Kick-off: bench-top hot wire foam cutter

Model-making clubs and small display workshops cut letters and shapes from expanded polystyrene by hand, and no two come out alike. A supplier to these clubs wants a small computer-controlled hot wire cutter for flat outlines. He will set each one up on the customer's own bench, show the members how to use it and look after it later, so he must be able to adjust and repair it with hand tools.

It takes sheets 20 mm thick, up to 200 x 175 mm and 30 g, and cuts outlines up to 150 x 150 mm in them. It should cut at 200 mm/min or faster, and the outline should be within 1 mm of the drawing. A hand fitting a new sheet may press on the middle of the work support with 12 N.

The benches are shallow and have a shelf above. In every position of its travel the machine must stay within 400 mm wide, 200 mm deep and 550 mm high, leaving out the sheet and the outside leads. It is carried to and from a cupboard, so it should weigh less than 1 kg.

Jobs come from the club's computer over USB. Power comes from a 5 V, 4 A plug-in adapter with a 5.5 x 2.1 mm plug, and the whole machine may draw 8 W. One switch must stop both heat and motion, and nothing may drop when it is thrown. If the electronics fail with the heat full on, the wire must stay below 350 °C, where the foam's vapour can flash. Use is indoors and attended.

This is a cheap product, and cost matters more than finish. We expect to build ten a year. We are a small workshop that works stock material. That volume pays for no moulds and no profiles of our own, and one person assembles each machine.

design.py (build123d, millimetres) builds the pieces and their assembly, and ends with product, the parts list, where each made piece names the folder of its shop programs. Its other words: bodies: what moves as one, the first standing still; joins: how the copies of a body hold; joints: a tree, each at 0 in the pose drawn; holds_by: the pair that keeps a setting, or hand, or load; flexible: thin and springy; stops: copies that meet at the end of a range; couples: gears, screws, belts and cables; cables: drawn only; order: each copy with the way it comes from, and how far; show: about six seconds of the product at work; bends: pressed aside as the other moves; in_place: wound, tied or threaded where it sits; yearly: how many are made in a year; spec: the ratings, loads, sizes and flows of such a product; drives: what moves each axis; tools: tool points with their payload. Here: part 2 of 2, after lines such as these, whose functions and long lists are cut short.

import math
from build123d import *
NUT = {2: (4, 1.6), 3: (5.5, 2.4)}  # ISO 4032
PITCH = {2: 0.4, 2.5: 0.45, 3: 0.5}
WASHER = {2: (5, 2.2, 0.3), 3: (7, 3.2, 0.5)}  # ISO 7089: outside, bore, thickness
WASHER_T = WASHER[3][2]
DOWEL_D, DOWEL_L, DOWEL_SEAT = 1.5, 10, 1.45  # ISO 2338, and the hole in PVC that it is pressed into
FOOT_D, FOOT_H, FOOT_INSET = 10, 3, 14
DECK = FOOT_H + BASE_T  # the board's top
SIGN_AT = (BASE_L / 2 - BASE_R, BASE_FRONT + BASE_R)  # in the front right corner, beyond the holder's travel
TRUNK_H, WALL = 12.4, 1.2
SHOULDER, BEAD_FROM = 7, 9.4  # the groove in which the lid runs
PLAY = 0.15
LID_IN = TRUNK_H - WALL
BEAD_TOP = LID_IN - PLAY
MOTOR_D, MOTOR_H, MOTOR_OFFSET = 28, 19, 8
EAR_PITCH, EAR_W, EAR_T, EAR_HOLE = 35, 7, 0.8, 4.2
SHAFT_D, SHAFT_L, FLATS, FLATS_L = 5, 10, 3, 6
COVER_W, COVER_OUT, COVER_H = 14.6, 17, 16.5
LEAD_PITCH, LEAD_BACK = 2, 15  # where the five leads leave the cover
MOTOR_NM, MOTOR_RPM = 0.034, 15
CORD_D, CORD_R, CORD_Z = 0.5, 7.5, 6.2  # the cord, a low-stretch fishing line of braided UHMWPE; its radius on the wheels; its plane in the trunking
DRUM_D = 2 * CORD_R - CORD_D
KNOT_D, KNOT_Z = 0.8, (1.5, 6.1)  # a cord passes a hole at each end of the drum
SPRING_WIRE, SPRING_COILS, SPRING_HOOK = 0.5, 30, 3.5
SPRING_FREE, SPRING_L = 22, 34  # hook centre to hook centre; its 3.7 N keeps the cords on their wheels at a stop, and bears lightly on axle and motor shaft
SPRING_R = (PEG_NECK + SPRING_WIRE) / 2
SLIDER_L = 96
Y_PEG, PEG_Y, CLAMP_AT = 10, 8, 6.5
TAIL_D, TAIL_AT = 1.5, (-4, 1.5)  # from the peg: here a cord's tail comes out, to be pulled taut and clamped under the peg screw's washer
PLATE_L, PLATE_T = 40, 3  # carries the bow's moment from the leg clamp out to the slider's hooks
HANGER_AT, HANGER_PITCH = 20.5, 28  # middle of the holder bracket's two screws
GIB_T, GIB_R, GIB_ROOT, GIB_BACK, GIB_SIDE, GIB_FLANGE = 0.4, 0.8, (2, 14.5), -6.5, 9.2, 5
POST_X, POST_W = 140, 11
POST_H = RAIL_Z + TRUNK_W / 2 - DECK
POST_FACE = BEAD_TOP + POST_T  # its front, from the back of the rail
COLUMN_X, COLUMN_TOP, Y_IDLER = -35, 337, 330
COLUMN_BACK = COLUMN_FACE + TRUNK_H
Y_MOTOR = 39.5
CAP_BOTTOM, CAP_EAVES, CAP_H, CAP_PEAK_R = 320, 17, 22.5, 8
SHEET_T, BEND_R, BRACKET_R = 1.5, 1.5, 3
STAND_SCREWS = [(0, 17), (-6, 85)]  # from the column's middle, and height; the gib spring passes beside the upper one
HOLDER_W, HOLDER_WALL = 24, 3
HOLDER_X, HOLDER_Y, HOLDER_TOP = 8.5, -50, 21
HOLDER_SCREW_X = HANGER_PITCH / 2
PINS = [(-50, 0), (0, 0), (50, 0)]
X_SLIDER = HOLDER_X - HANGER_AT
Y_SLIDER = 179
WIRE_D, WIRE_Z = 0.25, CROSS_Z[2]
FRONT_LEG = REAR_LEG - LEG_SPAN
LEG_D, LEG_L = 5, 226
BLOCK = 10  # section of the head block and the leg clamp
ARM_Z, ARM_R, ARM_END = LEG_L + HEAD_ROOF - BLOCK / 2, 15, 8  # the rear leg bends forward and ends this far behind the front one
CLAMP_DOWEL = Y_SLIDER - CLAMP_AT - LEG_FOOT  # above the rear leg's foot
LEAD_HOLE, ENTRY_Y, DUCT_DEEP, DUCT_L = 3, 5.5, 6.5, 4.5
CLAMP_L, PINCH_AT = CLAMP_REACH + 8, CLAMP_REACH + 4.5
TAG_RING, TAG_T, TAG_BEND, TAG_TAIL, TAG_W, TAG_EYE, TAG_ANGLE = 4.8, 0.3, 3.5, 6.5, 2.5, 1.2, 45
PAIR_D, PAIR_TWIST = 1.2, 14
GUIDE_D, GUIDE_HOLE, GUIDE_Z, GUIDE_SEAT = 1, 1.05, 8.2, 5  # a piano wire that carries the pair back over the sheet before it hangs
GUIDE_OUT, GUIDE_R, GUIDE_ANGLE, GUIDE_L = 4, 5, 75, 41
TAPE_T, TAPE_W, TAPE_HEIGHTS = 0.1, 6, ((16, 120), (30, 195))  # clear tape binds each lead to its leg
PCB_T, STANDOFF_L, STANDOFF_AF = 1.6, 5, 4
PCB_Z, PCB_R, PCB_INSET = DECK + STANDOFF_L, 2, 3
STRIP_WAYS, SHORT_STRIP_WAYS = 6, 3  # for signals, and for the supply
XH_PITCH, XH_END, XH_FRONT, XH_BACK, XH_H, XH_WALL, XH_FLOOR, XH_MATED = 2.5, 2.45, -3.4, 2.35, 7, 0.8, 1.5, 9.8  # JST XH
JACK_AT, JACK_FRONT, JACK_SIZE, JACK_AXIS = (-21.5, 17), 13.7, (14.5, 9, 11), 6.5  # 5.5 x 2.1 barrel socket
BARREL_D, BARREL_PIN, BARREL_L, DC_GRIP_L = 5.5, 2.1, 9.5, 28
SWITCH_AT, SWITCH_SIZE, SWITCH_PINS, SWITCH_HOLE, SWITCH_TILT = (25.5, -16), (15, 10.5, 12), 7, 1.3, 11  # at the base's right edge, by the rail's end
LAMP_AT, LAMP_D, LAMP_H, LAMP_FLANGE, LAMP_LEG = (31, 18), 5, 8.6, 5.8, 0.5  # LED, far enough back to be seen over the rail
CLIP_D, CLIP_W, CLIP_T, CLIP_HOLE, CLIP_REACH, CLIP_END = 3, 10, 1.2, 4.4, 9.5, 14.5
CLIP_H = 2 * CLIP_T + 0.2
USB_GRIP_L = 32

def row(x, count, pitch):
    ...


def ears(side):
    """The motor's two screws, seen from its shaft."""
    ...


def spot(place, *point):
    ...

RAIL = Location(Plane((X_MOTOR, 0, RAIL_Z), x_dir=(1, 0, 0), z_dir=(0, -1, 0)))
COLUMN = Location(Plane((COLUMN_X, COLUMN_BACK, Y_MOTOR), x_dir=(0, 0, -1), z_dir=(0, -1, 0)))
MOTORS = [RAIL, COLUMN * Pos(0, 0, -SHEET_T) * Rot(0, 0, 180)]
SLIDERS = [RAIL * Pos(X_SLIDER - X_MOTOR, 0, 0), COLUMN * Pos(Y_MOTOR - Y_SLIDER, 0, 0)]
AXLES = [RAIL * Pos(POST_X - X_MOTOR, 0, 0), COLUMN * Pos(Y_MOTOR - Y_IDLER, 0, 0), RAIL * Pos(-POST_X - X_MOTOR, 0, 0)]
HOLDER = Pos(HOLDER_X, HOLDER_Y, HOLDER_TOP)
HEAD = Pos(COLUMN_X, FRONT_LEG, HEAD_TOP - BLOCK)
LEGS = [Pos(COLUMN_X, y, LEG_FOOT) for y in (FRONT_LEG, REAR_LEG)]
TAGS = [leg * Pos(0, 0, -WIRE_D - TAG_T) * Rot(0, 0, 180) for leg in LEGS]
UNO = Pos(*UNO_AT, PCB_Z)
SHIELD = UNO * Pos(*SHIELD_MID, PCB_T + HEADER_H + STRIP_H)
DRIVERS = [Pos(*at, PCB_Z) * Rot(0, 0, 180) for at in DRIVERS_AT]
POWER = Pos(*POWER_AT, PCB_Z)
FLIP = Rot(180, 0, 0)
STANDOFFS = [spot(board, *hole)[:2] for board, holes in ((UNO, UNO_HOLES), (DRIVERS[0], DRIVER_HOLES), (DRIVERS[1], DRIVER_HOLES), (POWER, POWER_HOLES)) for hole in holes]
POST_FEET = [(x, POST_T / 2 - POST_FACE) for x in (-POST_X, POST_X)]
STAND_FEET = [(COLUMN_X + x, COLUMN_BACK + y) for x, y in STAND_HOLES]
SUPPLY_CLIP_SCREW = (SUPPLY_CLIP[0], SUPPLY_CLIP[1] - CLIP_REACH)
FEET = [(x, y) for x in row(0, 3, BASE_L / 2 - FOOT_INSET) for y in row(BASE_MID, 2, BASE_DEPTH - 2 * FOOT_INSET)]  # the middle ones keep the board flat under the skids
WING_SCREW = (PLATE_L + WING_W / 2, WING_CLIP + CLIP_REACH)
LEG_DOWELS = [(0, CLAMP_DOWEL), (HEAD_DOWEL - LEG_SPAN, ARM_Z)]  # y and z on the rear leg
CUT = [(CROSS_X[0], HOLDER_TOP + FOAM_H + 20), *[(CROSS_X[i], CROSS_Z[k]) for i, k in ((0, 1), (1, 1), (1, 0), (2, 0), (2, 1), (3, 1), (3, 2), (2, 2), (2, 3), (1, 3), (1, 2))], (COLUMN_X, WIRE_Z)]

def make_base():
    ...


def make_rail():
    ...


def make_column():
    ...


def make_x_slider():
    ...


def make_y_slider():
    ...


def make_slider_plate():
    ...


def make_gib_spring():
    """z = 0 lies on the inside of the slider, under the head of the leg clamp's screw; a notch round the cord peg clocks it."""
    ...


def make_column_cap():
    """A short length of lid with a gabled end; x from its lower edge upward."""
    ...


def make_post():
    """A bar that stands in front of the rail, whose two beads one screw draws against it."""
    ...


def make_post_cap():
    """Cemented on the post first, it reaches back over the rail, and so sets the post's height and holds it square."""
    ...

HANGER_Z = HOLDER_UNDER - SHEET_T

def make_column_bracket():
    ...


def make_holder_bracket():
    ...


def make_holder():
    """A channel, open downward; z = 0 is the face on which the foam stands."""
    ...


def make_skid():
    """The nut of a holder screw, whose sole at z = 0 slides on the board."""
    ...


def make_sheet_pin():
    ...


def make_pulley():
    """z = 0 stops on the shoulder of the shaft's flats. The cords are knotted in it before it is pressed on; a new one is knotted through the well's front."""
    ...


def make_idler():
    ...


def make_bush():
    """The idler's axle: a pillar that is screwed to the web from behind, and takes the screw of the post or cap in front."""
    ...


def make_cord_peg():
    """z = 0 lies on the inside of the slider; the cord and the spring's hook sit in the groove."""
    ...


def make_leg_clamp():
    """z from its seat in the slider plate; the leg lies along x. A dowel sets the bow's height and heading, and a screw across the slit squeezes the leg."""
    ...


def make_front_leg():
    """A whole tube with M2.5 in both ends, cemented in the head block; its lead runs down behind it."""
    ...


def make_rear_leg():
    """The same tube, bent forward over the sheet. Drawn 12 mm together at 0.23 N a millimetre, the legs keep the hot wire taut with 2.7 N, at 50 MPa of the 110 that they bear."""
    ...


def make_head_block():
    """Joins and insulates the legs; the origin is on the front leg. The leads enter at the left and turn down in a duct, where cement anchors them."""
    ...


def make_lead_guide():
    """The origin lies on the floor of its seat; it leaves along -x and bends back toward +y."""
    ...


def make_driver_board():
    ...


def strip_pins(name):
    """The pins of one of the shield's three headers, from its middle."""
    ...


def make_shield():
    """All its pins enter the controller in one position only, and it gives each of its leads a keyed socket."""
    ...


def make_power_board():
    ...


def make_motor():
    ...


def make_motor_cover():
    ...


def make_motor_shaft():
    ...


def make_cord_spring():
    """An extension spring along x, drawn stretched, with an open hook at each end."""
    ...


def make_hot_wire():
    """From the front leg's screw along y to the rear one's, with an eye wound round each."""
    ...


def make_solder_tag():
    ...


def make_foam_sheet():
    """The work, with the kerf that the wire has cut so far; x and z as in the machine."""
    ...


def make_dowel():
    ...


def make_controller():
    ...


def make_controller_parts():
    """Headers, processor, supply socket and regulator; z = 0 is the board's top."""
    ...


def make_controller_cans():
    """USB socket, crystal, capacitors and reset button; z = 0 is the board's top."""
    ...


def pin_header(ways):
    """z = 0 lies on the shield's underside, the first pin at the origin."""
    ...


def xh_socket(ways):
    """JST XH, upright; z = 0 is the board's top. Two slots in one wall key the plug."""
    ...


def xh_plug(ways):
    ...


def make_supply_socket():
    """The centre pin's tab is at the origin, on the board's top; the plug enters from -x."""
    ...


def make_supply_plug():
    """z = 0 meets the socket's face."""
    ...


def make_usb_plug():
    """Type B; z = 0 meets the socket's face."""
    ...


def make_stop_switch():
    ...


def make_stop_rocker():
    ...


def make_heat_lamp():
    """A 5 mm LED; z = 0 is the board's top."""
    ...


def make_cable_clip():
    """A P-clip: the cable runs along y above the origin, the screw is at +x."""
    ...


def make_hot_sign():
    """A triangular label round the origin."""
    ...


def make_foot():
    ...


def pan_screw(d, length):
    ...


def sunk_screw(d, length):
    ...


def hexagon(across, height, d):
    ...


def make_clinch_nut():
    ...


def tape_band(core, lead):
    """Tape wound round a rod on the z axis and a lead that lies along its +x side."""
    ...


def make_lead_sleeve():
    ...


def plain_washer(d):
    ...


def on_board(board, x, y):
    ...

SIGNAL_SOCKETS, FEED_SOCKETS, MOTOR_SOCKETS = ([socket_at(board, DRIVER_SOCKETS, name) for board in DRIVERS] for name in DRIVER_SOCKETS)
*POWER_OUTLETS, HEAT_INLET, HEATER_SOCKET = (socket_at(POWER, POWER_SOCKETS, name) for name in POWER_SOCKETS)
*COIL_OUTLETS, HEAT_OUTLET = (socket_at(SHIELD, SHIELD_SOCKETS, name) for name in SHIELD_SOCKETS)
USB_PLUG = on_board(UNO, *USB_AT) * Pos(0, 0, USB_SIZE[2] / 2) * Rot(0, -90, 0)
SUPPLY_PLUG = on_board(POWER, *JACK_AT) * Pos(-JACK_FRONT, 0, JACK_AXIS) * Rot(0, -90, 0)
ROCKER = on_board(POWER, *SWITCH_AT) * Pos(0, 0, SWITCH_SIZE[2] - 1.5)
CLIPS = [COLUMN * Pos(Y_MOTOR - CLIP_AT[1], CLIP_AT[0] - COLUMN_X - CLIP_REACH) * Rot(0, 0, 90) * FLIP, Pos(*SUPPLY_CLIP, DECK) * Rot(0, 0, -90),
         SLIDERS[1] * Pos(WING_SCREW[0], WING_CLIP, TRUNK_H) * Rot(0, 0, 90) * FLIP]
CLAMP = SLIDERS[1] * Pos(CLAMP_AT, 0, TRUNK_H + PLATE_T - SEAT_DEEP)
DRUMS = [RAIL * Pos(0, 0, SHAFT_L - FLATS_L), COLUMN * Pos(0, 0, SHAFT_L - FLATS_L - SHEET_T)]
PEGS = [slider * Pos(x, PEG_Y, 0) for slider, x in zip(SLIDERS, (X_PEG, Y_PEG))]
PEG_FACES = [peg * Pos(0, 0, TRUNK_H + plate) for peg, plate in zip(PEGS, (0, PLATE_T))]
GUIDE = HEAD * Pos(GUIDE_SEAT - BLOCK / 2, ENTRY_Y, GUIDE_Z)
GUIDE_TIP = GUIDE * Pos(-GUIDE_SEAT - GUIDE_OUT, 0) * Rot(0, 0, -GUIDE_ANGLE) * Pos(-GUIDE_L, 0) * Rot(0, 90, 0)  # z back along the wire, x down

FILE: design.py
LEAD_SIDES = [leg * Rot(0, 0, turn) for leg, turn in zip(LEGS, (90, 180))]  # x toward the lead: behind the front leg, left of the rear one
X_EARS, Y_EARS = ([motor * Pos(*at) for at in ears(-1)] for motor in MOTORS)

if __name__ == "__main__":
    foot, post, post_cap = make_foot(), make_post(), make_post_cap()
    motor, cover, shaft, pulley, idler, bush = make_motor(), make_motor_cover(), make_motor_shaft(), make_pulley(), make_idler(), make_bush()
    peg, spring, pin, skid, tag, clip, driver = make_cord_peg(), make_cord_spring(), make_sheet_pin(), make_skid(), make_solder_tag(), make_cable_clip(), make_driver_board()
    nut3, standoff, clinch, dowel, sleeve, header = hexagon(*NUT[3], 3), hexagon(STANDOFF_AF, STANDOFF_L, 2), make_clinch_nut(), make_dowel(), make_lead_sleeve(), pin_header(STRIP_WAYS)
    washer, cord_washer, tape = plain_washer(3), plain_washer(2), tape_band(LEG_D, PAIR_D)
    pan = {size: pan_screw(*size) for size in ((2, 4), (2, 5), (2, 8), (2, 10), (2.5, 6), (3, 5), (3, 6), (3, 8), (3, 12))}
    sunk = {size: sunk_screw(*size) for size in ((2, 6), (3, 8), (3, 10), (3, 12))}
    socket, plug = ({n: make(n) for n in range(2, 7)} for make in (xh_socket, xh_plug))
    assembly = Compound(children=[
        Pos(0, 0, FOOT_H) * make_base(),  # Base-1
        *[Pos(*at, FOOT_H) * foot for at in FEET],  # Foot
        Pos(*SIGN_AT, DECK) * make_hot_sign(),  # Hot sign-1
        *[Pos(*at, DECK) * post for at in POST_FEET],  # Post
        *[Pos(x, -POST_FACE / 2, DECK + POST_H) * post_cap for x in (-POST_X, POST_X)],  # Post cap
        RAIL * make_rail(),  # Rail-1
        COLUMN * make_column(),  # Column-1
        Pos(COLUMN_X, COLUMN_BACK, DECK) * make_column_bracket(),  # Column bracket-1
        COLUMN * Pos(Y_MOTOR - CAP_BOTTOM, 0, -PLAY) * Rot(0, 0, 180) * make_column_cap(),  # Column cap-1
        *[at * motor for at in MOTORS],  # Stepper motor
        *[at * cover for at in MOTORS],  # Stepper cover
        *[at * Pos(0, 0, FLATS_L - SHAFT_L) * shaft for at in DRUMS],  # Stepper shaft
        *[at * pulley for at in DRUMS],  # Drive pulley
        *[at * Pos(0, 0, CORD_Z) * idler for at in AXLES[:2]],  # Idler
        *[at * Pos(0, 0, WALL) * bush for at in AXLES],  # Axle bush
        SLIDERS[0] * make_x_slider(),  # X slider-1
        SLIDERS[1] * make_y_slider(),  # Y slider-1
        SLIDERS[1] * Pos(0, 0, TRUNK_H) * make_slider_plate(),  # Slider plate-1
        SLIDERS[1] * Pos(0, 0, LID_IN) * FLIP * make_gib_spring(),  # Gib spring-1
        *[at * Pos(0, 0, LID_IN) * peg for at in PEGS],  # Cord peg
        *[at * Pos(0, 0, CORD_Z) * spring for at in PEGS],  # Cord spring
        Pos(HOLDER_X, -TRUNK_H, HANGER_Z) * Rot(0, 0, 180) * make_holder_bracket(),  # Holder bracket-1
        HOLDER * make_holder(),  # Holder-1
        *[Pos(x, HOLDER_Y, DECK) * skid for x in row(HOLDER_X, 2, HANGER_PITCH)],  # Skid
        *[HOLDER * Pos(*at, -HOLDER_WALL) * pin for at in PINS],  # Sheet pin
        Pos(0, HOLDER_Y, 0) * make_foam_sheet(),  # Foam sheet-1
        CLAMP * make_leg_clamp(),  # Leg clamp-1
        LEGS[0] * make_front_leg(),  # Front leg-1
        LEGS[1] * make_rear_leg(),  # Rear leg-1
        HEAD * make_head_block(),  # Head block-1
        *[LEGS[1] * Pos(-DOWEL_L / 2, *at) * Rot(0, 90, 0) * dowel for at in LEG_DOWELS],  # Dowel
        GUIDE * make_lead_guide(),  # Lead guide-1
        GUIDE_TIP * Pos(0, 0, TAPE_W / 2) * tape_band(GUIDE_D, 2 * PAIR_D),  # Guide tape-1
        *[side * Pos(0, 0, z) * tape for side, heights in zip(LEAD_SIDES, TAPE_HEIGHTS) for z in heights],  # Leg tape
        Pos(COLUMN_X, FRONT_LEG, WIRE_Z) * make_hot_wire(),  # Hot wire-1
        *[at * tag for at in TAGS],  # Solder tag
        UNO * make_controller(),  # Controller-1
        on_board(UNO, 0, 0) * make_controller_parts(),  # Controller headers-1
        on_board(UNO, 0, 0) * make_controller_cans(),  # Controller USB socket-1
        SHIELD * make_shield(),  # Controller shield-1
        SHIELD * Pos(*strip_pins("J1")[0]) * pin_header(SHORT_STRIP_WAYS),  # Short pin header-1
        *[SHIELD * Pos(*strip_pins(name)[0]) * header for name in ("J2", "J3")],  # Pin header
        *[at * driver for at in DRIVERS],  # Driver board
        POWER * make_power_board(),  # Power board-1
        *[at * socket[5] for at in MOTOR_SOCKETS],  # Motor socket
        *[at * plug[5] for at in MOTOR_SOCKETS],  # Motor plug
        *[at * socket[4] for at in SIGNAL_SOCKETS + COIL_OUTLETS],  # Signal socket
        *[at * plug[4] for at in SIGNAL_SOCKETS + COIL_OUTLETS],  # Signal plug
        *[at * socket[2] for at in FEED_SOCKETS + POWER_OUTLETS],  # Two-pin socket
        *[at * plug[2] for at in FEED_SOCKETS + POWER_OUTLETS],  # Two-pin plug
        *[at * socket[3] for at in (HEAT_INLET, HEAT_OUTLET)],  # Three-pin socket
        *[at * plug[3] for at in (HEAT_INLET, HEAT_OUTLET)],  # Three-pin plug
        HEATER_SOCKET * socket[6],  # Heater socket-1
        HEATER_SOCKET * plug[6],  # Heater plug-1
        on_board(POWER, *JACK_AT) * make_supply_socket(),  # Supply socket-1
        SUPPLY_PLUG * make_supply_plug(),  # Supply plug-1
        USB_PLUG * make_usb_plug(),  # USB plug-1
        on_board(POWER, *SWITCH_AT) * make_stop_switch(),  # Stop switch-1
        ROCKER * Rot(0, SWITCH_TILT, 0) * make_stop_rocker(),  # Stop rocker-1
        on_board(POWER, *LAMP_AT) * make_heat_lamp(),  # Heat lamp-1
        *[at * clip for at in CLIPS],  # Cable clip
        *[at * Pos(0, 0, CLIP_T + CLIP_D / 2) * Rot(90, 0, 0) * sleeve for at in CLIPS[::2]],  # Lead sleeve
        *[at * Pos(CLIP_REACH, 0, CLIP_H) * washer for at in CLIPS],  # Washer
        *[at * Pos(0, 0, -EAR_T) * FLIP * washer for at in X_EARS + Y_EARS],  # Washer
        *[at * cord_washer for at in PEG_FACES],  # Cord washer
        *[Pos(*at, DECK) * standoff for at in STANDOFFS],  # Standoff
        *[Pos(*at, FOOT_H) * FLIP * sunk[2, 6] for at in STANDOFFS],  # Standoff screw
        *[Pos(*at, PCB_Z + PCB_T) * pan[2, 4] for at in STANDOFFS],  # Board screw
        *[Pos(*at, FOOT_H) * FLIP * sunk[3, 12] for at in POST_FEET],  # Sunk screw M3x12
        *[HOLDER * Pos(x, 0) * sunk[3, 12] for x in (-HOLDER_SCREW_X, HOLDER_SCREW_X)],  # Sunk screw M3x12
        Pos(*SUPPLY_CLIP_SCREW, FOOT_H) * FLIP * sunk[3, 10],  # Sunk screw M3x10-1
        SLIDERS[1] * Pos(*WING_SCREW, TRUNK_H + PLATE_T) * sunk[3, 10],  # Sunk screw M3x10-2
        *[Pos(*at, FOOT_H) * FLIP * sunk[3, 8] for at in STAND_FEET],  # Sunk screw M3x8
        *[Pos(*at, DECK + SHEET_T) * clinch for at in STAND_FEET],  # Clinch nut
        *[COLUMN * Pos(Y_MOTOR - z, x, -SHEET_T) * FLIP * clinch for x, z in STAND_SCREWS],  # Clinch nut
        *[at * Pos(0, 0, SHEET_T) * clinch for at in Y_EARS],  # Clinch nut
        *[SLIDERS[0] * Pos(x, 0, TRUNK_H + SHEET_T) * clinch for x in row(HANGER_AT, 2, HANGER_PITCH)],  # Clinch nut
        *[SLIDERS[0] * Pos(x, 0, LID_IN) * FLIP * pan[3, 5] for x in row(HANGER_AT, 2, HANGER_PITCH)],  # Screw M3x5
        *[COLUMN * Pos(Y_MOTOR - z, x, WALL) * pan[3, 5] for x, z in STAND_SCREWS],  # Screw M3x5
        *[at * Pos(0, 0, -EAR_T - WASHER_T) * FLIP * pan[3, 5] for at in Y_EARS],  # Screw M3x5
        *[at * Pos(0, 0, WALL) * pan[3, 6] for at in X_EARS],  # Screw M3x6
        CLIPS[0] * Pos(CLIP_REACH, 0, -WALL) * FLIP * pan[3, 8],  # Screw M3x8-1
        SLIDERS[1] * Pos(CLAMP_AT, 0, LID_IN - GIB_T) * FLIP * pan[3, 12],  # Screw M3x12-1
        *[at * Pos(0, 0, -EAR_T - WASHER_T) * FLIP * nut3 for at in X_EARS],  # Nut M3
        *[at * Pos(CLIP_REACH, 0, CLIP_H + WASHER_T) * nut3 for at in CLIPS],  # Nut M3
        *[at * Pos(0, 0, POST_FACE) * pan[2, 10] for at in AXLES[::2]],  # Post screw
        AXLES[1] * Pos(0, 0, BEAD_TOP + WALL) * pan[2, 5],  # Cap screw-1
        *[at * FLIP * pan[2, 5] for at in AXLES],  # Bush screw
        *[at * Pos(0, 0, WASHER[2][2]) * pan[2, 8] for at in PEG_FACES],  # Peg screw
        CLAMP * Pos(0, BLOCK / 2, PINCH_AT) * Rot(-90, 0, 0) * pan[2, 10],  # Clamp screw-1
        HEAD * Pos(0, 0, BLOCK) * pan[2.5, 6],  # Leg screw-1
        *[at * FLIP * pan[2.5, 6] for at in TAGS],  # Leg screw
    ])


def unit(v):
    return [round(c, 3) for c in Vector(v).normalized()]


def cable(d, finish, stations):
    """stations: (body, point) or (body, point, direction); without a direction the cable runs smoothly through."""
    points = [Vector(s[1]) for s in stations]
    ways = [(b - a).normalized() for a, b in zip(points, points[1:])]
    smooth = [ways[0], *[a + b for a, b in zip(ways, ways[1:])], ways[-1]]
    return {"d": d, "finish": finish, "through": [[s[0], [round(c, 2) for c in p], unit(s[2] if len(s) > 2 else way)] for s, p, way in zip(stations, points, smooth)]}


def heading(place, *way):
    return Vector(spot(place, *way)) - place.position


def round_wheel(place, start, turns, z0, z1):
    """Stations on the cord's circle from the angle start, counterclockwise if turns is positive."""
    steps, sense = round(8 * abs(turns)), math.copysign(1, turns)
    angles = [math.radians(start + 45 * sense * k) for k in range(steps + 1)]
    return [("frame", spot(place, CORD_R * math.cos(a), CORD_R * math.sin(a), z0 + (z1 - z0) * k / steps), heading(place, -sense * math.sin(a), sense * math.cos(a), 0)) for k, a in enumerate(angles)]


def drive_cords(axis, body, k, sense, turns):
    """Two cords, both knotted in the drum, so that one is wound up as the other is paid out; two turns of each always stay on it, and the second comes by way of the idler.
    One is tied to the spring. The other passes round the peg and out of the slider, where it is pulled until the spring has its length, and clamped."""
    drum, peg, face = DRUMS[k], PEGS[k] * Pos(0, 0, CORD_Z + CORD_D), PEG_FACES[k]

    def wound(start, count, z):
        lay = math.copysign(CORD_D * count, sum(KNOT_Z) / 2 - z)
        return [*round_wheel(drum, start, count, z + lay, z)[:-1], (f"{axis} pulley", spot(drum, 0, DRUM_D / 2 - 0.5, z), heading(drum, 0, -1, 0))]

    hook = [(body, spot(PEGS[k], SPRING_L + SPRING_R, 0, CORD_Z), heading(peg, 1, 0, 0))]
    tail = [(body, spot(face, -WASHER[2][0] / 2, 0.5, CORD_D / 2), heading(face, -1, 0.5, 0)), (body, spot(face, *TAIL_AT, -0.5), heading(face, 0, 0, -1)), (body, spot(peg, *TAIL_AT, 3), heading(peg, 0, 0, -1)),
            *[(body, spot(peg, SPRING_R * x, SPRING_R * y, 0), heading(peg, y, -x, 0)) for x, y in ((0, 1), (1, 0), (0, -1))]]
    direct, by_idler = (tail, hook)[::sense]
    over = round_wheel(AXLES[k], 90, -sense / 2, CORD_Z, CORD_Z)
    return [cable(CORD_D, "dark brown cord", [*direct, *wound(90, sense * turns[0], KNOT_Z[0])]),
            cable(CORD_D, "dark brown cord", [*by_idler, *over, *wound(270, -sense * turns[1], KNOT_Z[1])])]


def loom(colours, starts, way, ends, across, d=1.1, leave=(0, 0, 1)):
    """Wires side by side from the points starts along way and down into the plug at ends."""
    return [cable(d, f"{colour} plastic", [("frame", start, leave), *[("frame", Vector(p) + Vector(across) * shift) for p in way], ("frame", end, (0, 0, -1))])
            for colour, start, end, shift in zip(colours, starts, ends, row(0, len(colours), d + 0.1))]


def xh_tops(place, ways):
    return [spot(place, x, 0, XH_MATED) for x in row(0, ways, XH_PITCH)]


def motor_leads(place):
    return [spot(place, x, -MOTOR_OFFSET - COVER_OUT, -LEAD_BACK) for x in row(0, 5, LEAD_PITCH)]


# The heater pair is fast to the bow from the head block to the clip on the slider, and hangs from the guide's tip, 9 mm behind the sheet and 20 mm or more left of the wire.
# Only the 160 mm loop from that clip to the one on the column flexes, all of it behind the rail; the top of the stroke takes 150.
PAIR_HANGS = [(-57, -26.5, 330), (-60.5, -25, 313), (-64, -20, 279), (-64, -15, 255), (-68, -9, 226), (-72, -3, 197), (-71, 3, 165), (-66, 6, 148)]
PAIR_LOOP = (-53, 21, 67)
PAIR_TO_BOARD = [(15, 36, 78), (80, 24, 50)]
BESIDE_LEG = (LEG_D + PAIR_D) / 2

# Each lead from its tag up the outside of its leg to the head block's duct; the rear one steps round the leg clamp
UP_FRONT_LEG = [(spot(LEGS[0], -4, 2.5, 9),), *[(spot(LEAD_SIDES[0], BESIDE_LEG, 0, z), (0, 0, 1)) for z in (TAPE_HEIGHTS[0][0] - TAPE_W / 2, LEG_L - 2 * BLOCK)]]
UP_REAR_LEG = [*[(spot(LEAD_SIDES[1], out, 0, z), (0, 0, 1)) for out, z in ((BESIDE_LEG, TAPE_HEIGHTS[1][0] - TAPE_W), (BESIDE_LEG, CLAMP_DOWEL - 20), (BLOCK / 2 + 1, CLAMP_DOWEL - BLOCK / 2),
                                                                           (BLOCK / 2 + 1, CLAMP_DOWEL + BLOCK / 2), (BESIDE_LEG, CLAMP_DOWEL + 20), (BESIDE_LEG, ARM_Z - ARM_R - BLOCK))],
               (spot(LEGS[1], -BESIDE_LEG, -ARM_R - 4, ARM_Z - BLOCK), (0.1, -1, 0)), (spot(HEAD, -0.5, ENTRY_Y + 5, -4.5), (0, -1, 0))]


def heater_lead(colour, side, tag, up_leg, end):
    apart = side * PAIR_D / 2
    under = GUIDE_D / 2 + PAIR_D
    curl = (spot(tag, TAG_BEND + 3.5, 0, 4.1), heading(tag, 0.3, 0, 1))
    duct = [(spot(HEAD, 0, ENTRY_Y + apart, 1), (0, 0, 1)), (spot(HEAD, -BLOCK / 2 + 1, ENTRY_Y + apart, BLOCK / 2), (-1, 0, 0))]
    hang = Edge.make_spline([Vector(p) for p in (*[spot(GUIDE_TIP, under, 0, z) for z in (GUIDE_L - 5, GUIDE_L / 2, TAPE_W, 0)], *PAIR_HANGS)])
    steps = 4 * round(hang.length / PAIR_TWIST)
    twist = [(hang @ (k / steps) + (Vector(1, 0, 0).cross(hang % (k / steps)).normalized() * apart).rotate(Axis((0, 0, 0), hang % (k / steps)), 90 * k),) for k in range(steps + 1)]
    (low, high), (out, into) = ([Vector(spot(clip, apart * way, y, CLIP_T + CLIP_D / 2)) for y in (CLIP_W, -CLIP_W)] for clip, way in ((CLIPS[0], 1), (CLIPS[2], -1)))
    moving = [curl, *up_leg, *duct, *twist, (into, (0, 0, -1)), (out, (0, 0, -1))]
    fixed = [(Vector(PAIR_LOOP) + (0, 0, -apart), (1, 0.5, 0)), (low, (0, 0, 1)), (high, (0, 0, 1)), (high + (2, 9, 8), (0.2, 1, 0)), (high + (5, 18, -8),), (high + (8, 20, -60),),
             *[(Vector(p) + (0, apart, 0),) for p in PAIR_TO_BOARD], (end, (0, 0, -1))]
    return cable(PAIR_D, f"{colour} plastic", [*[("bow", *s) for s in moving], *[("frame", *s) for s in fixed]])


def copies(name, *numbers):
    """copies("Nut", 1, 3) is Nut-1 to Nut-3."""
    return [f"{name}-{k}" for k in range(numbers[0], numbers[-1] + 1)]


def put(names, way, travel):
    return {"put": [names] if isinstance(names, str) else names, "from": way, "travel": travel}


def made(folder, material, finish):
    return {"folder": folder, "material": material, "finish": finish}


def bought(name, material, finish, grams, **more):
    return {"bought": name, "material": material, "finish": finish, "grams": grams, **more}


def tapped(d, start, end):
    return {"male": False, "d": d, "pitch": PITCH[d], "from": start, "to": end}


def trace(points):
    """Moves that lead the wire through points of the sheet at an even feed."""
    return [{"move": {"X": COLUMN_X - x, "Y": z - WIRE_Z}, "seconds": round(math.dist(last, (x, z)) / 55, 2), "steady": True} for last, (x, z) in zip(points, points[1:])]


CREAM, STEEL = "#ece0c0 plastic", "galvanised steel DX51D"
STEPPER = "small geared stepper 5 V, 1:64, can 28 mm, shaft 5 mm"
ARDUINO = "Arduino Uno R3 controller board, 5 V, USB"
SWITCH = "rocker switch 15 x 10.5 with board pins, 1-pole, latching, 6 A"
TAPE = "clear adhesive tape 6 mm, two turns"
MOTOR_COLOURS, SIGNAL_COLOURS = ("blue", "pink", "yellow", "orange", "red"), ("brown", "green", "white", "grey")
TOP, BELOW, FRONT, BACK, LEFT, RIGHT = [0, 0, 1], [0, 0, -1], [0, -1, 0], [0, 1, 0], [-1, 0, 0], [1, 0, 0]
X_RANGE = [-POST_X + POST_W / 2 - X_SLIDER, POST_X - POST_W / 2 - X_SLIDER - SLIDER_L]
Y_RANGE = [DECK + SLIDER_L - Y_SLIDER, CAP_BOTTOM - Y_SLIDER]
DEGREES_A_MM = math.degrees(1 / CORD_R)
CORD_PULL, CORD_SPEED = round(1000 * MOTOR_NM / CORD_R, 1), round(6 * MOTOR_RPM / DEGREES_A_MM, 1)  # N, mm/s
SOCKETS = {**{f"Driver board-{k}": [f"{kind} socket-{k}" for kind in ("Motor", "Signal", "Two-pin")] for k in (1, 2)},
           "Power board-1": [*copies("Two-pin socket", 3, 4), "Three-pin socket-1", "Heater socket-1", "Supply socket-1"],
           "Controller shield-1": [*copies("Signal socket", 3, 4), "Three-pin socket-2"]}
PLUGS = {name.replace("socket", "plug"): name for names in SOCKETS.values() for name in names}
STRIPS = ["Short pin header-1", *copies("Pin header", 1, 2)]


def motor_steps(k, *fastening):
    return [put([f"Stepper motor-{k}", f"Stepper cover-{k}", f"Stepper shaft-{k}"], BACK, 30), *fastening, put(f"Drive pulley-{k}", FRONT, 20)]


def peg_steps(k):
    return [put(f"Cord peg-{k}", BACK, 15), put(f"Cord washer-{k}", FRONT, 15), put(f"Peg screw-{k}", FRONT, 15), {"put": [f"Cord spring-{k}"], "in_place": "opened"}]


def bush_steps(*numbers):
    return [put([f"Axle bush-{k}" for k in numbers], FRONT, 20), put([f"Bush screw-{k}" for k in numbers], BACK, 15)]


def board_group(name, board, *more):
    return {"group": name, "steps": [{"put": [board]}, put(SOCKETS[board], TOP, 15), *more]}


product = {
    "name": "Hot wire foam cutter",
    "yearly": 10,
    "pieces": {
        "Base": made("base", "MDF", "#4a3220 paint"),
        "Rail": made("rail", "PVC", CREAM),
        "Column": made("column", "PVC", CREAM),
        "X slider": made("x_slider", "PVC", CREAM),
        "Y slider": made("y_slider", "PVC", CREAM),
        "Slider plate": made("slider_plate", "PVC", CREAM),
        "Column cap": made("column_cap", "PVC", CREAM),
        "Post": made("post", "PVC", CREAM),
        "Post cap": made("post_cap", "PVC", CREAM),
        "Holder": made("holder", "PVC", CREAM),
        "Leg clamp": made("leg_clamp", "PVC", CREAM),
        "Head block": made("head_block", "PVC", CREAM),
        "Column bracket": made("column_bracket", STEEL, "zinc steel"),
        "Holder bracket": made("holder_bracket", STEEL, "zinc steel"),
        "Drive pulley": made("drive_pulley", "acetal (POM)", "#f4eedc plastic"),
        "Idler": made("idler", "acetal (POM)", "#f4eedc plastic"),
        "Skid": made("skid", "acetal (POM)", "#f4eedc plastic"),
        "Sheet pin": made("sheet_pin", "stainless steel 303", "steel"),
        "Gib spring": {**made("gib_spring", "phosphor bronze", "bronze"), "flexible": True},
        "Lead guide": made("lead_guide", "spring steel", "blackened steel"),
        "Axle bush": made("axle_bush", "brass C360", "brass"),
        "Cord peg": made("cord_peg", "brass C360", "brass"),
        "Front leg": made("front_leg", "aluminium 6061-T4", "polished aluminium"),
        "Rear leg": made("rear_leg", "aluminium 6061-T4", "polished aluminium"),
        "Controller shield": made("controller_shield", "FR4", "green plastic"),
        "Driver board": made("driver_board", "FR4", "green plastic"),
        "Power board": made("power_board", "FR4", "green plastic"),
        "Stepper motor": bought(STEPPER, "zinc steel", "zinc steel", 38),
        "Stepper cover": bought(STEPPER, "abs", "blue plastic", 1),
        "Stepper shaft": bought(STEPPER, "steel", "steel", 2),
        "Cord spring": bought(f"extension spring 4.6 x 0.5, {SPRING_COILS} coils, hooks {SPRING_FREE} apart when free and {SPRING_L} as fitted, 3.7 N", "spring steel", "steel", 0.6, flexible=True),
        "Hot wire": bought("nichrome 80/20 heating wire 0.25 mm, 1.15 ohm, 1.2 V 1.3 W at most", "nichrome", "dark grey steel", 0.03, flexible=True),
        "Solder tag": bought("solder tag M2.5, tail bent up 45 deg", "brass, tinned", "tinned", 0.08),
        "Dowel": {"bought": "ISO2338 1.5x10"},
        "Foam sheet": bought("expanded polystyrene sheet 20 mm, 26 kg/m3", "foam", "#f3e6da plastic", 11, prop=True),
        "Controller": bought(ARDUINO, "FR4", "#17688c plastic", 12),
        "Controller headers": bought(ARDUINO, "pbt", "black plastic", 8),
        "Controller USB socket": bought(ARDUINO, "steel, tinned", "tinned", 5),
        "Motor socket": bought("JST XH board socket, 5 pins, 3 A", "pa66, tinned brass pins", "white plastic", 0.5),
        "Motor plug": bought("JST XH plug, 5 ways, 3 A", "pa66", "white plastic", 0.5),
        "Signal socket": bought("JST XH board socket, 4 pins, 3 A", "pa66, tinned brass pins", "white plastic", 0.4),
        "Signal plug": bought("JST XH plug, 4 ways, 3 A", "pa66", "white plastic", 0.4),
        "Two-pin socket": bought("JST XH board socket, 2 pins, 3 A", "pa66, tinned brass pins", "white plastic", 0.25),
        "Two-pin plug": bought("JST XH plug, 2 ways, 3 A", "pa66", "white plastic", 0.25),
        "Three-pin socket": bought("JST XH board socket, 3 pins, 3 A", "pa66, tinned brass pins", "white plastic", 0.3),
        "Three-pin plug": bought("JST XH plug, 3 ways, 3 A", "pa66", "white plastic", 0.3),
        "Heater socket": bought("JST XH board socket, 6 pins, 3 A", "pa66, tinned brass pins", "white plastic", 0.6),
        "Heater plug": bought("JST XH plug, 6 ways, the outer two fitted, 3 A", "pa66", "white plastic", 0.5),
        "Pin header": bought("pin strip, 6 pins at 2.54 mm, 6 mm long, 3 A", "pbt, tinned brass pins", "black plastic", 0.4),
        "Short pin header": bought("pin strip, 3 pins at 2.54 mm, 6 mm long, 3 A", "pbt, tinned brass pins", "black plastic", 0.2),
        "Supply socket": bought("DC barrel socket 5.5 x 2.1 with solder tabs, 24 V 5 A", "pbt, tinned brass tabs", "black plastic", 1.7),
        "Supply plug": bought("DC plug 5.5 x 2.1 on the lead of a 5 V 4 A adapter", "pvc", "black plastic", 4),
        "USB plug": bought("USB plug, type B, moulded on a 4 mm cable", "pvc", "#2a62c8 plastic", 7),
        "Stop switch": bought(SWITCH, "pa66, tinned brass pins", "black plastic", 1.4),
        "Stop rocker": bought(SWITCH, "pa66", "red plastic", 0.5),
        "Heat lamp": bought("LED 5 mm, red, 2 V, run at 9 mA", "epoxy", "red plastic", 0.3),
        "Cable clip": bought("nylon P-clip 3 mm, 10 wide, M4, black", "pa6", "black plastic", 0.5, flexible=True),
        "Lead sleeve": bought("heat-shrink sleeve, 3 mm across as shrunk, 14 long", "polyolefin", "black plastic", 0.04, flexible=True),
        "Leg tape": bought(TAPE, "pet", "clear", 0.02, flexible=True),
        "Guide tape": bought(TAPE, "pet", "clear", 0.01, flexible=True),
        "Standoff": bought("hexagon standoff M2 x 5, female-female, 4 across flats, brass", "brass", "brass", 0.49, threads=[tapped(2, [0, 0, 0], [0, 0, STANDOFF_L])]),
        "Foot": {"bought": "FOOT 10x3"},
        "Hot sign": bought("self-adhesive hot-surface sign ISO 7010-W017, 30 mm", "pvc", "yellow plastic", 0.1),
        "Washer": {"bought": "ISO7089 M3"},
        "Cord washer": {"bought": "ISO7089 M2"},
        "Standoff screw": {"bought": "ISO10642 M2x6"},
        "Board screw": {"bought": "ISO7045 M2x4"},
        "Sunk screw M3x12": {"bought": "ISO10642 M3x12"},
        "Sunk screw M3x10": {"bought": "ISO10642 M3x10"},
        "Sunk screw M3x8": {"bought": "ISO10642 M3x8"},
        "Screw M3x12": {"bought": "ISO7045 M3x12"},
        "Screw M3x8": {"bought": "ISO7045 M3x8"},
        "Screw M3x6": {"bought": "ISO7045 M3x6", "finish": "blackened steel"},
        "Screw M3x5": {"bought": "ISO7045 M3x5"},
        "Post screw": {"bought": "ISO7045 M2x10", "finish": "blackened steel"},
        "Cap screw": {"bought": "ISO7045 M2x5", "finish": "blackened steel"},
        "Peg screw": {"bought": "ISO7045 M2x8", "finish": "blackened steel"},
        "Clamp screw": {"bought": "ISO7045 M2x10", "finish": "blackened steel"},
        "Leg screw": {"bought": "ISO7045 M2.5x6"},
        "Bush screw": {"bought": "ISO7045 M2x5"},
        "Nut M3": {"bought": "ISO4032 M3"},
        "Clinch nut": {"bought": "CLINCH M3"},
    },
    "bodies": {
        "frame": ["Base-1"],
        "carriage": ["X slider-1", "Cord peg-1", "Cord washer-1", "Peg screw-1", "Cord spring-1", "Holder bracket-1", "Holder-1", "Foam sheet-1",
                     *copies("Skid", 1, 2), *copies("Sheet pin", 1, 3), *copies("Screw M3x5", 1, 2), *copies("Sunk screw M3x12", 3, 4), *copies("Clinch nut", 9, 10)],
        "bow": ["Y slider-1", "Slider plate-1", "Gib spring-1", "Cord peg-2", "Cord washer-2", "Peg screw-2", "Cord spring-2", "Leg clamp-1", "Screw M3x12-1", "Clamp screw-1",
                "Front leg-1", "Rear leg-1", "Head block-1", "Hot wire-1", *copies("Leg screw", 1, 3), *copies("Solder tag", 1, 2), *copies("Dowel", 1, 2),
                "Lead guide-1", "Guide tape-1", *copies("Leg tape", 1, 4), "Cable clip-3", "Lead sleeve-2", "Sunk screw M3x10-2", "Washer-3", "Nut M3-5"],
        **{f"{axis} pulley": [f"Stepper shaft-{k}", f"Drive pulley-{k}"] for k, axis in enumerate("XY", 1)},
        **{f"{axis} idler": [f"Idler-{k}"] for k, axis in enumerate("XY", 1)},
        "rocker": ["Stop rocker-1"],
    },
    "joins": [
        *[[name, "Base-1", "glue"] for name in (*copies("Foot", 1, 6), "Hot sign-1")],
        *[["Controller-1", name, "solder"] for name in ("Controller headers-1", "Controller USB socket-1")],
        *[[f"Post cap-{k}", f"Post-{k}", "glue"] for k in (1, 2)],
        *[[name, "Slider plate-1", "glue"] for name in ("Y slider-1", "Leg clamp-1")],
        *[[name, "Head block-1", "glue"] for name in ("Front leg-1", "Rear leg-1", "Lead guide-1")],
        ["Rear leg-1", "Leg clamp-1", "clamp"],
        *[[f"Dowel-{k}", name, "press"] for k, name in enumerate(("Leg clamp-1", "Head block-1"), 1)],
        *[[f"Drive pulley-{k}", f"Stepper shaft-{k}", "press"] for k in (1, 2)],
        *[[f"Lead sleeve-{k}", name, "clamp"] for k, name in enumerate(("Cable clip-1", "Cable clip-3"), 1)],
        *[[*pair, "glue"] for pair in (*zip(copies("Leg tape", 1, 4), 2 * ["Front leg-1"] + 2 * ["Rear leg-1"]), ("Guide tape-1", "Lead guide-1"))],
        *[[name, "Column bracket-1", "press"] for name in copies("Clinch nut", 1, 8)],
        *[[name, "Holder bracket-1", "press"] for name in copies("Clinch nut", 9, 10)],
        *[[name, "Holder-1", "glue"] for name in copies("Sheet pin", 1, 3)],
        ["Foam sheet-1", "Holder-1", "rests"],  # it is also pushed onto the three pins, which make their own holes
        *[[name, board, "solder"] for board, names in SOCKETS.items() for name in names],
        *[[name, "Controller shield-1", "solder"] for name in STRIPS],
        *[[name, "Power board-1", "solder"] for name in ("Stop switch-1", "Heat lamp-1")],
        *[[*pair, "press"] for pair in (*PLUGS.items(), ("USB plug-1", "Controller USB socket-1"))],
        *[[name, "Controller headers-1", "press"] for name in STRIPS],
    ],
    "joints": [
        {"name": "X", "type": "slide", "on": "frame", "moves": "carriage", "at": spot(SLIDERS[0], SLIDER_L / 2, 0, BEAD_FROM), "axis": RIGHT, "range": X_RANGE},
        {"name": "Y", "type": "slide", "on": "frame", "moves": "bow", "at": spot(SLIDERS[1], SLIDER_L / 2, 0, BEAD_FROM), "axis": TOP, "range": Y_RANGE},
        *[{"name": f"{axis} {wheel}", "type": "hinge", "on": "frame", "moves": f"{axis} {wheel}", "at": spot(at, 0, 0, CORD_Z), "axis": FRONT}
          for wheel, places in (("pulley", (RAIL, COLUMN)), ("idler", AXLES)) for axis, at in zip("XY", places)],
        {"name": "stop", "type": "hinge", "on": "frame", "moves": "rocker", "at": spot(ROCKER, 0, 0, 0), "axis": FRONT, "range": [0, 2 * SWITCH_TILT], "holds_by": ["Stop rocker-1", "Stop switch-1"]},
    ],
    "stops": [
        *[{"joint": "X", "at": at, "between": ["X slider-1", end]} for at, end in zip(X_RANGE, ("Post-1", "Post-2"))],
        *[{"joint": "Y", "at": at, "between": ["Y slider-1", end]} for at, end in zip(Y_RANGE, ("Base-1", "Column cap-1"))],
    ],
    "bends": [["Gib spring-1", "Column-1"]],
    "couples": [{"follows": f"{axis} pulley", "drive": axis, "ratio": sense * DEGREES_A_MM, "cable": True} for axis, sense in (("X", -1), ("Y", 1))],
    "drives": [{"joint": axis, "by": [f"Stepper motor-{k}", f"Stepper shaft-{k}"], "rated": CORD_PULL, "peak": CORD_PULL, "speed": CORD_SPEED, "brake": False} for k, axis in enumerate("XY", 1)],
    "tools": [{"on": "Holder-1", "at": [HOLDER_X, HOLDER_Y, HOLDER_TOP], "payload_kg": 0.03}, {"on": "Hot wire-1", "at": [COLUMN_X, HOLDER_Y, WIRE_Z], "payload_kg": 0.01}],

    # Logic: 5 V 0.1 A from the computer, by the blue USB cable to the controller and its shield.
    # Power: 5 V, 1.5 A at most, from a 4 A plug-in adapter, by the black lead to the power board, through a plug-in 2 A fuse and the stop switch, which cuts both motors and the wire.
    # X stepper, 0.2 A: driver board 1 (ULN2003A), by its five leads; coil signals from A0 to A3 (shield J4); 5 V from J2 of the power board.
    # Y stepper, 0.2 A: driver board 2, by its five leads; coil signals from D4 to D7 (shield J5); 5 V from J3 of the power board.
    # Hot wire: a 3.3 ohm 10 W ballast and an IRLZ44N on the power board, by the twisted pair from J5. Pulses from D3 set 0 to 1.06 A; it cuts at 0.95 A and 255 C.
    # With D3 stuck high or the transistor shorted it stays at 1.06 A and 300 C, under the 350 C at which the foam flashes; a tool across the legs draws 1.41 A.
    # Heat lamp: an LED and 330 ohm in series, from the switched 5 V to the transistor's drain, so it is lit whenever the wire is heated, also with the transistor shorted.
    # Stop switch: the three-core lead from shield J6 to J4 of the power board carries D3, the ground, and the switched 5 V to D2. When D2 falls, the job ends until it is started anew.
    # There are no brakes, encoders, sensors or fans. With the power off, the motor's detent torque, geared 64 to 1, holds 4 N on the cord against the bow's 0.5 N.
    "cables": [
        *drive_cords("X", "carriage", 0, 1, (3, 4.5)),
        *drive_cords("Y", "bow", 1, -1, (5, 3.5)),
        *[heater_lead(*lead) for lead in zip(("black", "#b0182c"), (-1, 1), TAGS, (UP_FRONT_LEG, UP_REAR_LEG), xh_tops(HEATER_SOCKET, 6)[::-5])],
        cable(4, "#2a62c8 plastic", [("frame", spot(USB_PLUG, 0, 0, USB_GRIP_L), LEFT), ("frame", (-212, 36, 12.5)), ("frame", (-237, 30, 8)), ("frame", (-265, 28, 2), LEFT)]),
        cable(3, "black plastic", [("frame", spot(SUPPLY_PLUG, 0, 0, DC_GRIP_L), LEFT), *[("frame", spot(CLIPS[1], 0, y, CLIP_T + CLIP_D / 2), LEFT) for y in (CLIP_W, -CLIP_W)],
                                   *[("frame", p) for p in ((-110, 86, 16.5), (-141, 84, 22), (-185, 74, 19), (-224, 62, 14), (-251, 56, 5.5))], ("frame", (-275, 53, 1.5), LEFT)]),
        *loom(MOTOR_COLOURS, motor_leads(MOTORS[0]), [(-167, 23, 11), (-160, 29, 19), (-140, 28, 36), (-117, 26, 45), (-100, 28, 47), (-89, 30, 49), (-80, 32, 59), (-55, 32, 67), (-15, 29, 62), (14, 27, 42)],
              xh_tops(MOTOR_SOCKETS[0], 5), (-0.6, 0.8, 0), leave=BELOW),
        *loom(MOTOR_COLOURS, motor_leads(MOTORS[1]), [(8, 34, 42), (38, 34, 46), (56, 29, 38)], xh_tops(MOTOR_SOCKETS[1], 5), (0, 1, 0), leave=RIGHT),
        *loom(SIGNAL_COLOURS, xh_tops(COIL_OUTLETS[0], 4), [(-66, 39, 46), (-50, 48, 48), (0, 54, 44), (20, 53, 37)], xh_tops(SIGNAL_SOCKETS[0], 4), (0, 1, 0), d=1),
        *loom(SIGNAL_COLOURS, xh_tops(COIL_OUTLETS[1], 4), [(-68, 67, 47), (0, 65, 48), (45, 59, 45), (61, 54, 37)], xh_tops(SIGNAL_SOCKETS[1], 4), (0, 1, 0), d=1),
        *loom(("yellow", "white", "black"), xh_tops(HEAT_OUTLET, 3), [(-58, 57, 52), (0, 60, 55), (65, 46, 50), (88, 35, 38)], xh_tops(HEAT_INLET, 3), (0, -1, 0), d=1),
        *loom(("red", "black"), xh_tops(POWER_OUTLETS[0], 2), [(82, 60, 34), (50, 68, 34), (20, 61, 33)], xh_tops(FEED_SOCKETS[0], 2), (0, 1, 0)),
        *loom(("red", "black"), xh_tops(POWER_OUTLETS[1], 2), [(84, 47, 31), (73, 58, 31), (59, 58, 31)], xh_tops(FEED_SOCKETS[1], 2), (0, 1, 0)),
    ],
    "order": [
        {"put": ["Base-1"]},
        put(copies("Foot", 1, 6), BELOW, 10),
        put("Hot sign-1", TOP, 10),
        put(copies("Standoff", 1, 16), TOP, 15),
        put(copies("Standoff screw", 1, 16), BELOW, 15),
        {"group": "carriage", "steps": [
            {"put": ["Holder bracket-1"]}, put(copies("Clinch nut", 9, 10), FRONT, 10),
            put("Holder-1", TOP, 15), put(copies("Skid", 1, 2), BELOW, 15), put(copies("Sunk screw M3x12", 3, 4), TOP, 20), put(copies("Sheet pin", 1, 3), TOP, 15),
            put("X slider-1", BACK, 15), put(copies("Screw M3x5", 1, 2), BACK, 15), *peg_steps(1)]},
        *[{"group": f"post {k}", "steps": [{"put": [f"Post-{k}"]}, put(f"Post cap-{k}", TOP, 15)]} for k in (1, 2)],
        # Rail and column are built lying on their backs. Each has its cords laid and pulled taut before it goes on the board
        {"group": "rail", "steps": [
            {"put": ["Rail-1"]}, *motor_steps(1, put(copies("Screw M3x6", 1, 2), FRONT, 25), put(copies("Washer", 4, 5), BACK, 25), put(copies("Nut M3", 1, 2), BACK, 25)),
            put("@carriage", RIGHT, 220), *bush_steps(1, 3), put("Idler-1", FRONT, 20), put("@post 1", FRONT, 20), put("@post 2", FRONT, 20), put(copies("Post screw", 1, 2), FRONT, 20)]},
        put("@rail", TOP, 60),
        put(copies("Sunk screw M3x12", 1, 2), BELOW, 20),
        {"group": "bow slider", "steps": [
            {"put": ["Y slider-1"]}, put("Slider plate-1", FRONT, 15), *peg_steps(2)[:-1], put("Leg clamp-1", FRONT, 15),
            {"put": ["Gib spring-1"], "path": [[0, 0.5, 0], [0, 0, 60]]}, put("Screw M3x12-1", BACK, 20), peg_steps(2)[-1]]},
        {"group": "column", "steps": [
            {"put": ["Column bracket-1"]}, put(copies("Clinch nut", 1, 4), TOP, 10), put(copies("Clinch nut", 5, 6), BACK, 10), put(copies("Clinch nut", 7, 8), FRONT, 10),
            put("Column-1", FRONT, 15), put(copies("Screw M3x5", 3, 4), FRONT, 25), *motor_steps(2, put(copies("Washer", 6, 7), BACK, 25), put(copies("Screw M3x5", 5, 6), BACK, 25)),
            put("Screw M3x8-1", FRONT, 25), put("@bow slider", TOP, 270), *bush_steps(2), put("Idler-2", FRONT, 20), put("Column cap-1", TOP, 30), put("Cap screw-1", FRONT, 15)]},
        put("@column", TOP, 60),
        put(copies("Sunk screw M3x8", 1, 4), BELOW, 15),
        *[board_group(f"driver {k}", f"Driver board-{k}") for k in (1, 2)],
        board_group("power", "Power board-1", put(["Stop switch-1", "Stop rocker-1"], TOP, 15), put("Heat lamp-1", TOP, 15)),
        board_group("shield", "Controller shield-1", put(STRIPS, BELOW, 15)),
        put(["Controller-1", "Controller headers-1", "Controller USB socket-1"], TOP, 60),
        *[put(f"@{board}", TOP, 60) for board in ("driver 1", "driver 2", "power")],
        put(copies("Board screw", 1, 16), TOP, 20),
        put("@shield", TOP, 30),
        {"group": "legs", "steps": [
            {"put": ["Head block-1"]}, put("Front leg-1", BELOW, 20), put("Leg screw-1", TOP, 15), put("Rear leg-1", BACK, 20), put("Dowel-2", LEFT, 15), put("Lead guide-1", LEFT, 15)]},
        put("@legs", TOP, 80),
        put("Dowel-1", LEFT, 15),
        put("Clamp screw-1", RIGHT, 15),
        # The heater pair gets its sleeves before its plug is fitted; each clip is opened over its lead and only then screwed down
        {"put": [*copies("Leg tape", 1, 4), "Guide tape-1"], "in_place": "wound"},
        put([name for name in PLUGS if name != "Supply plug-1"], TOP, 20),
        put(["Supply plug-1", "USB plug-1"], LEFT, 15),
        *[{"group": f"sleeved clip {k}", "steps": [{"put": [clip]}, put(f"Lead sleeve-{k}", TOP, 20)]} for k, clip in enumerate(("Cable clip-1", "Cable clip-3"), 1)],
        *[put(f"@sleeved clip {k}", BACK, 15) for k in (1, 2)],
        put("Sunk screw M3x10-2", FRONT, 15),
        put(["Washer-1", "Washer-3"], BACK, 15),
        put(["Nut M3-3", "Nut M3-5"], BACK, 15),
        put("Cable clip-2", TOP, 15),
        put("Sunk screw M3x10-1", BELOW, 20),
        put("Washer-2", TOP, 15),
        put("Nut M3-4", TOP, 15),
        {"put": ["Foam sheet-1"], "path": [[0, 0, 15], [250, 0, 0]]},
        {"put": ["Hot wire-1"], "in_place": "threaded"},
        put(copies("Solder tag", 1, 2), BELOW, 10),
        put(copies("Leg screw", 2, 3), BELOW, 15),
    ],
    "show": trace(CUT[::-1]),
    "spec": {"grams": 600, "volts": 5, "watts": 8, "hot": {"Hot wire-1": 300}, "loads": [{"on": "Holder-1", "newtons": 12, "way": BELOW, "at": [HOLDER_X, HOLDER_Y, HOLDER_TOP]}]},
}
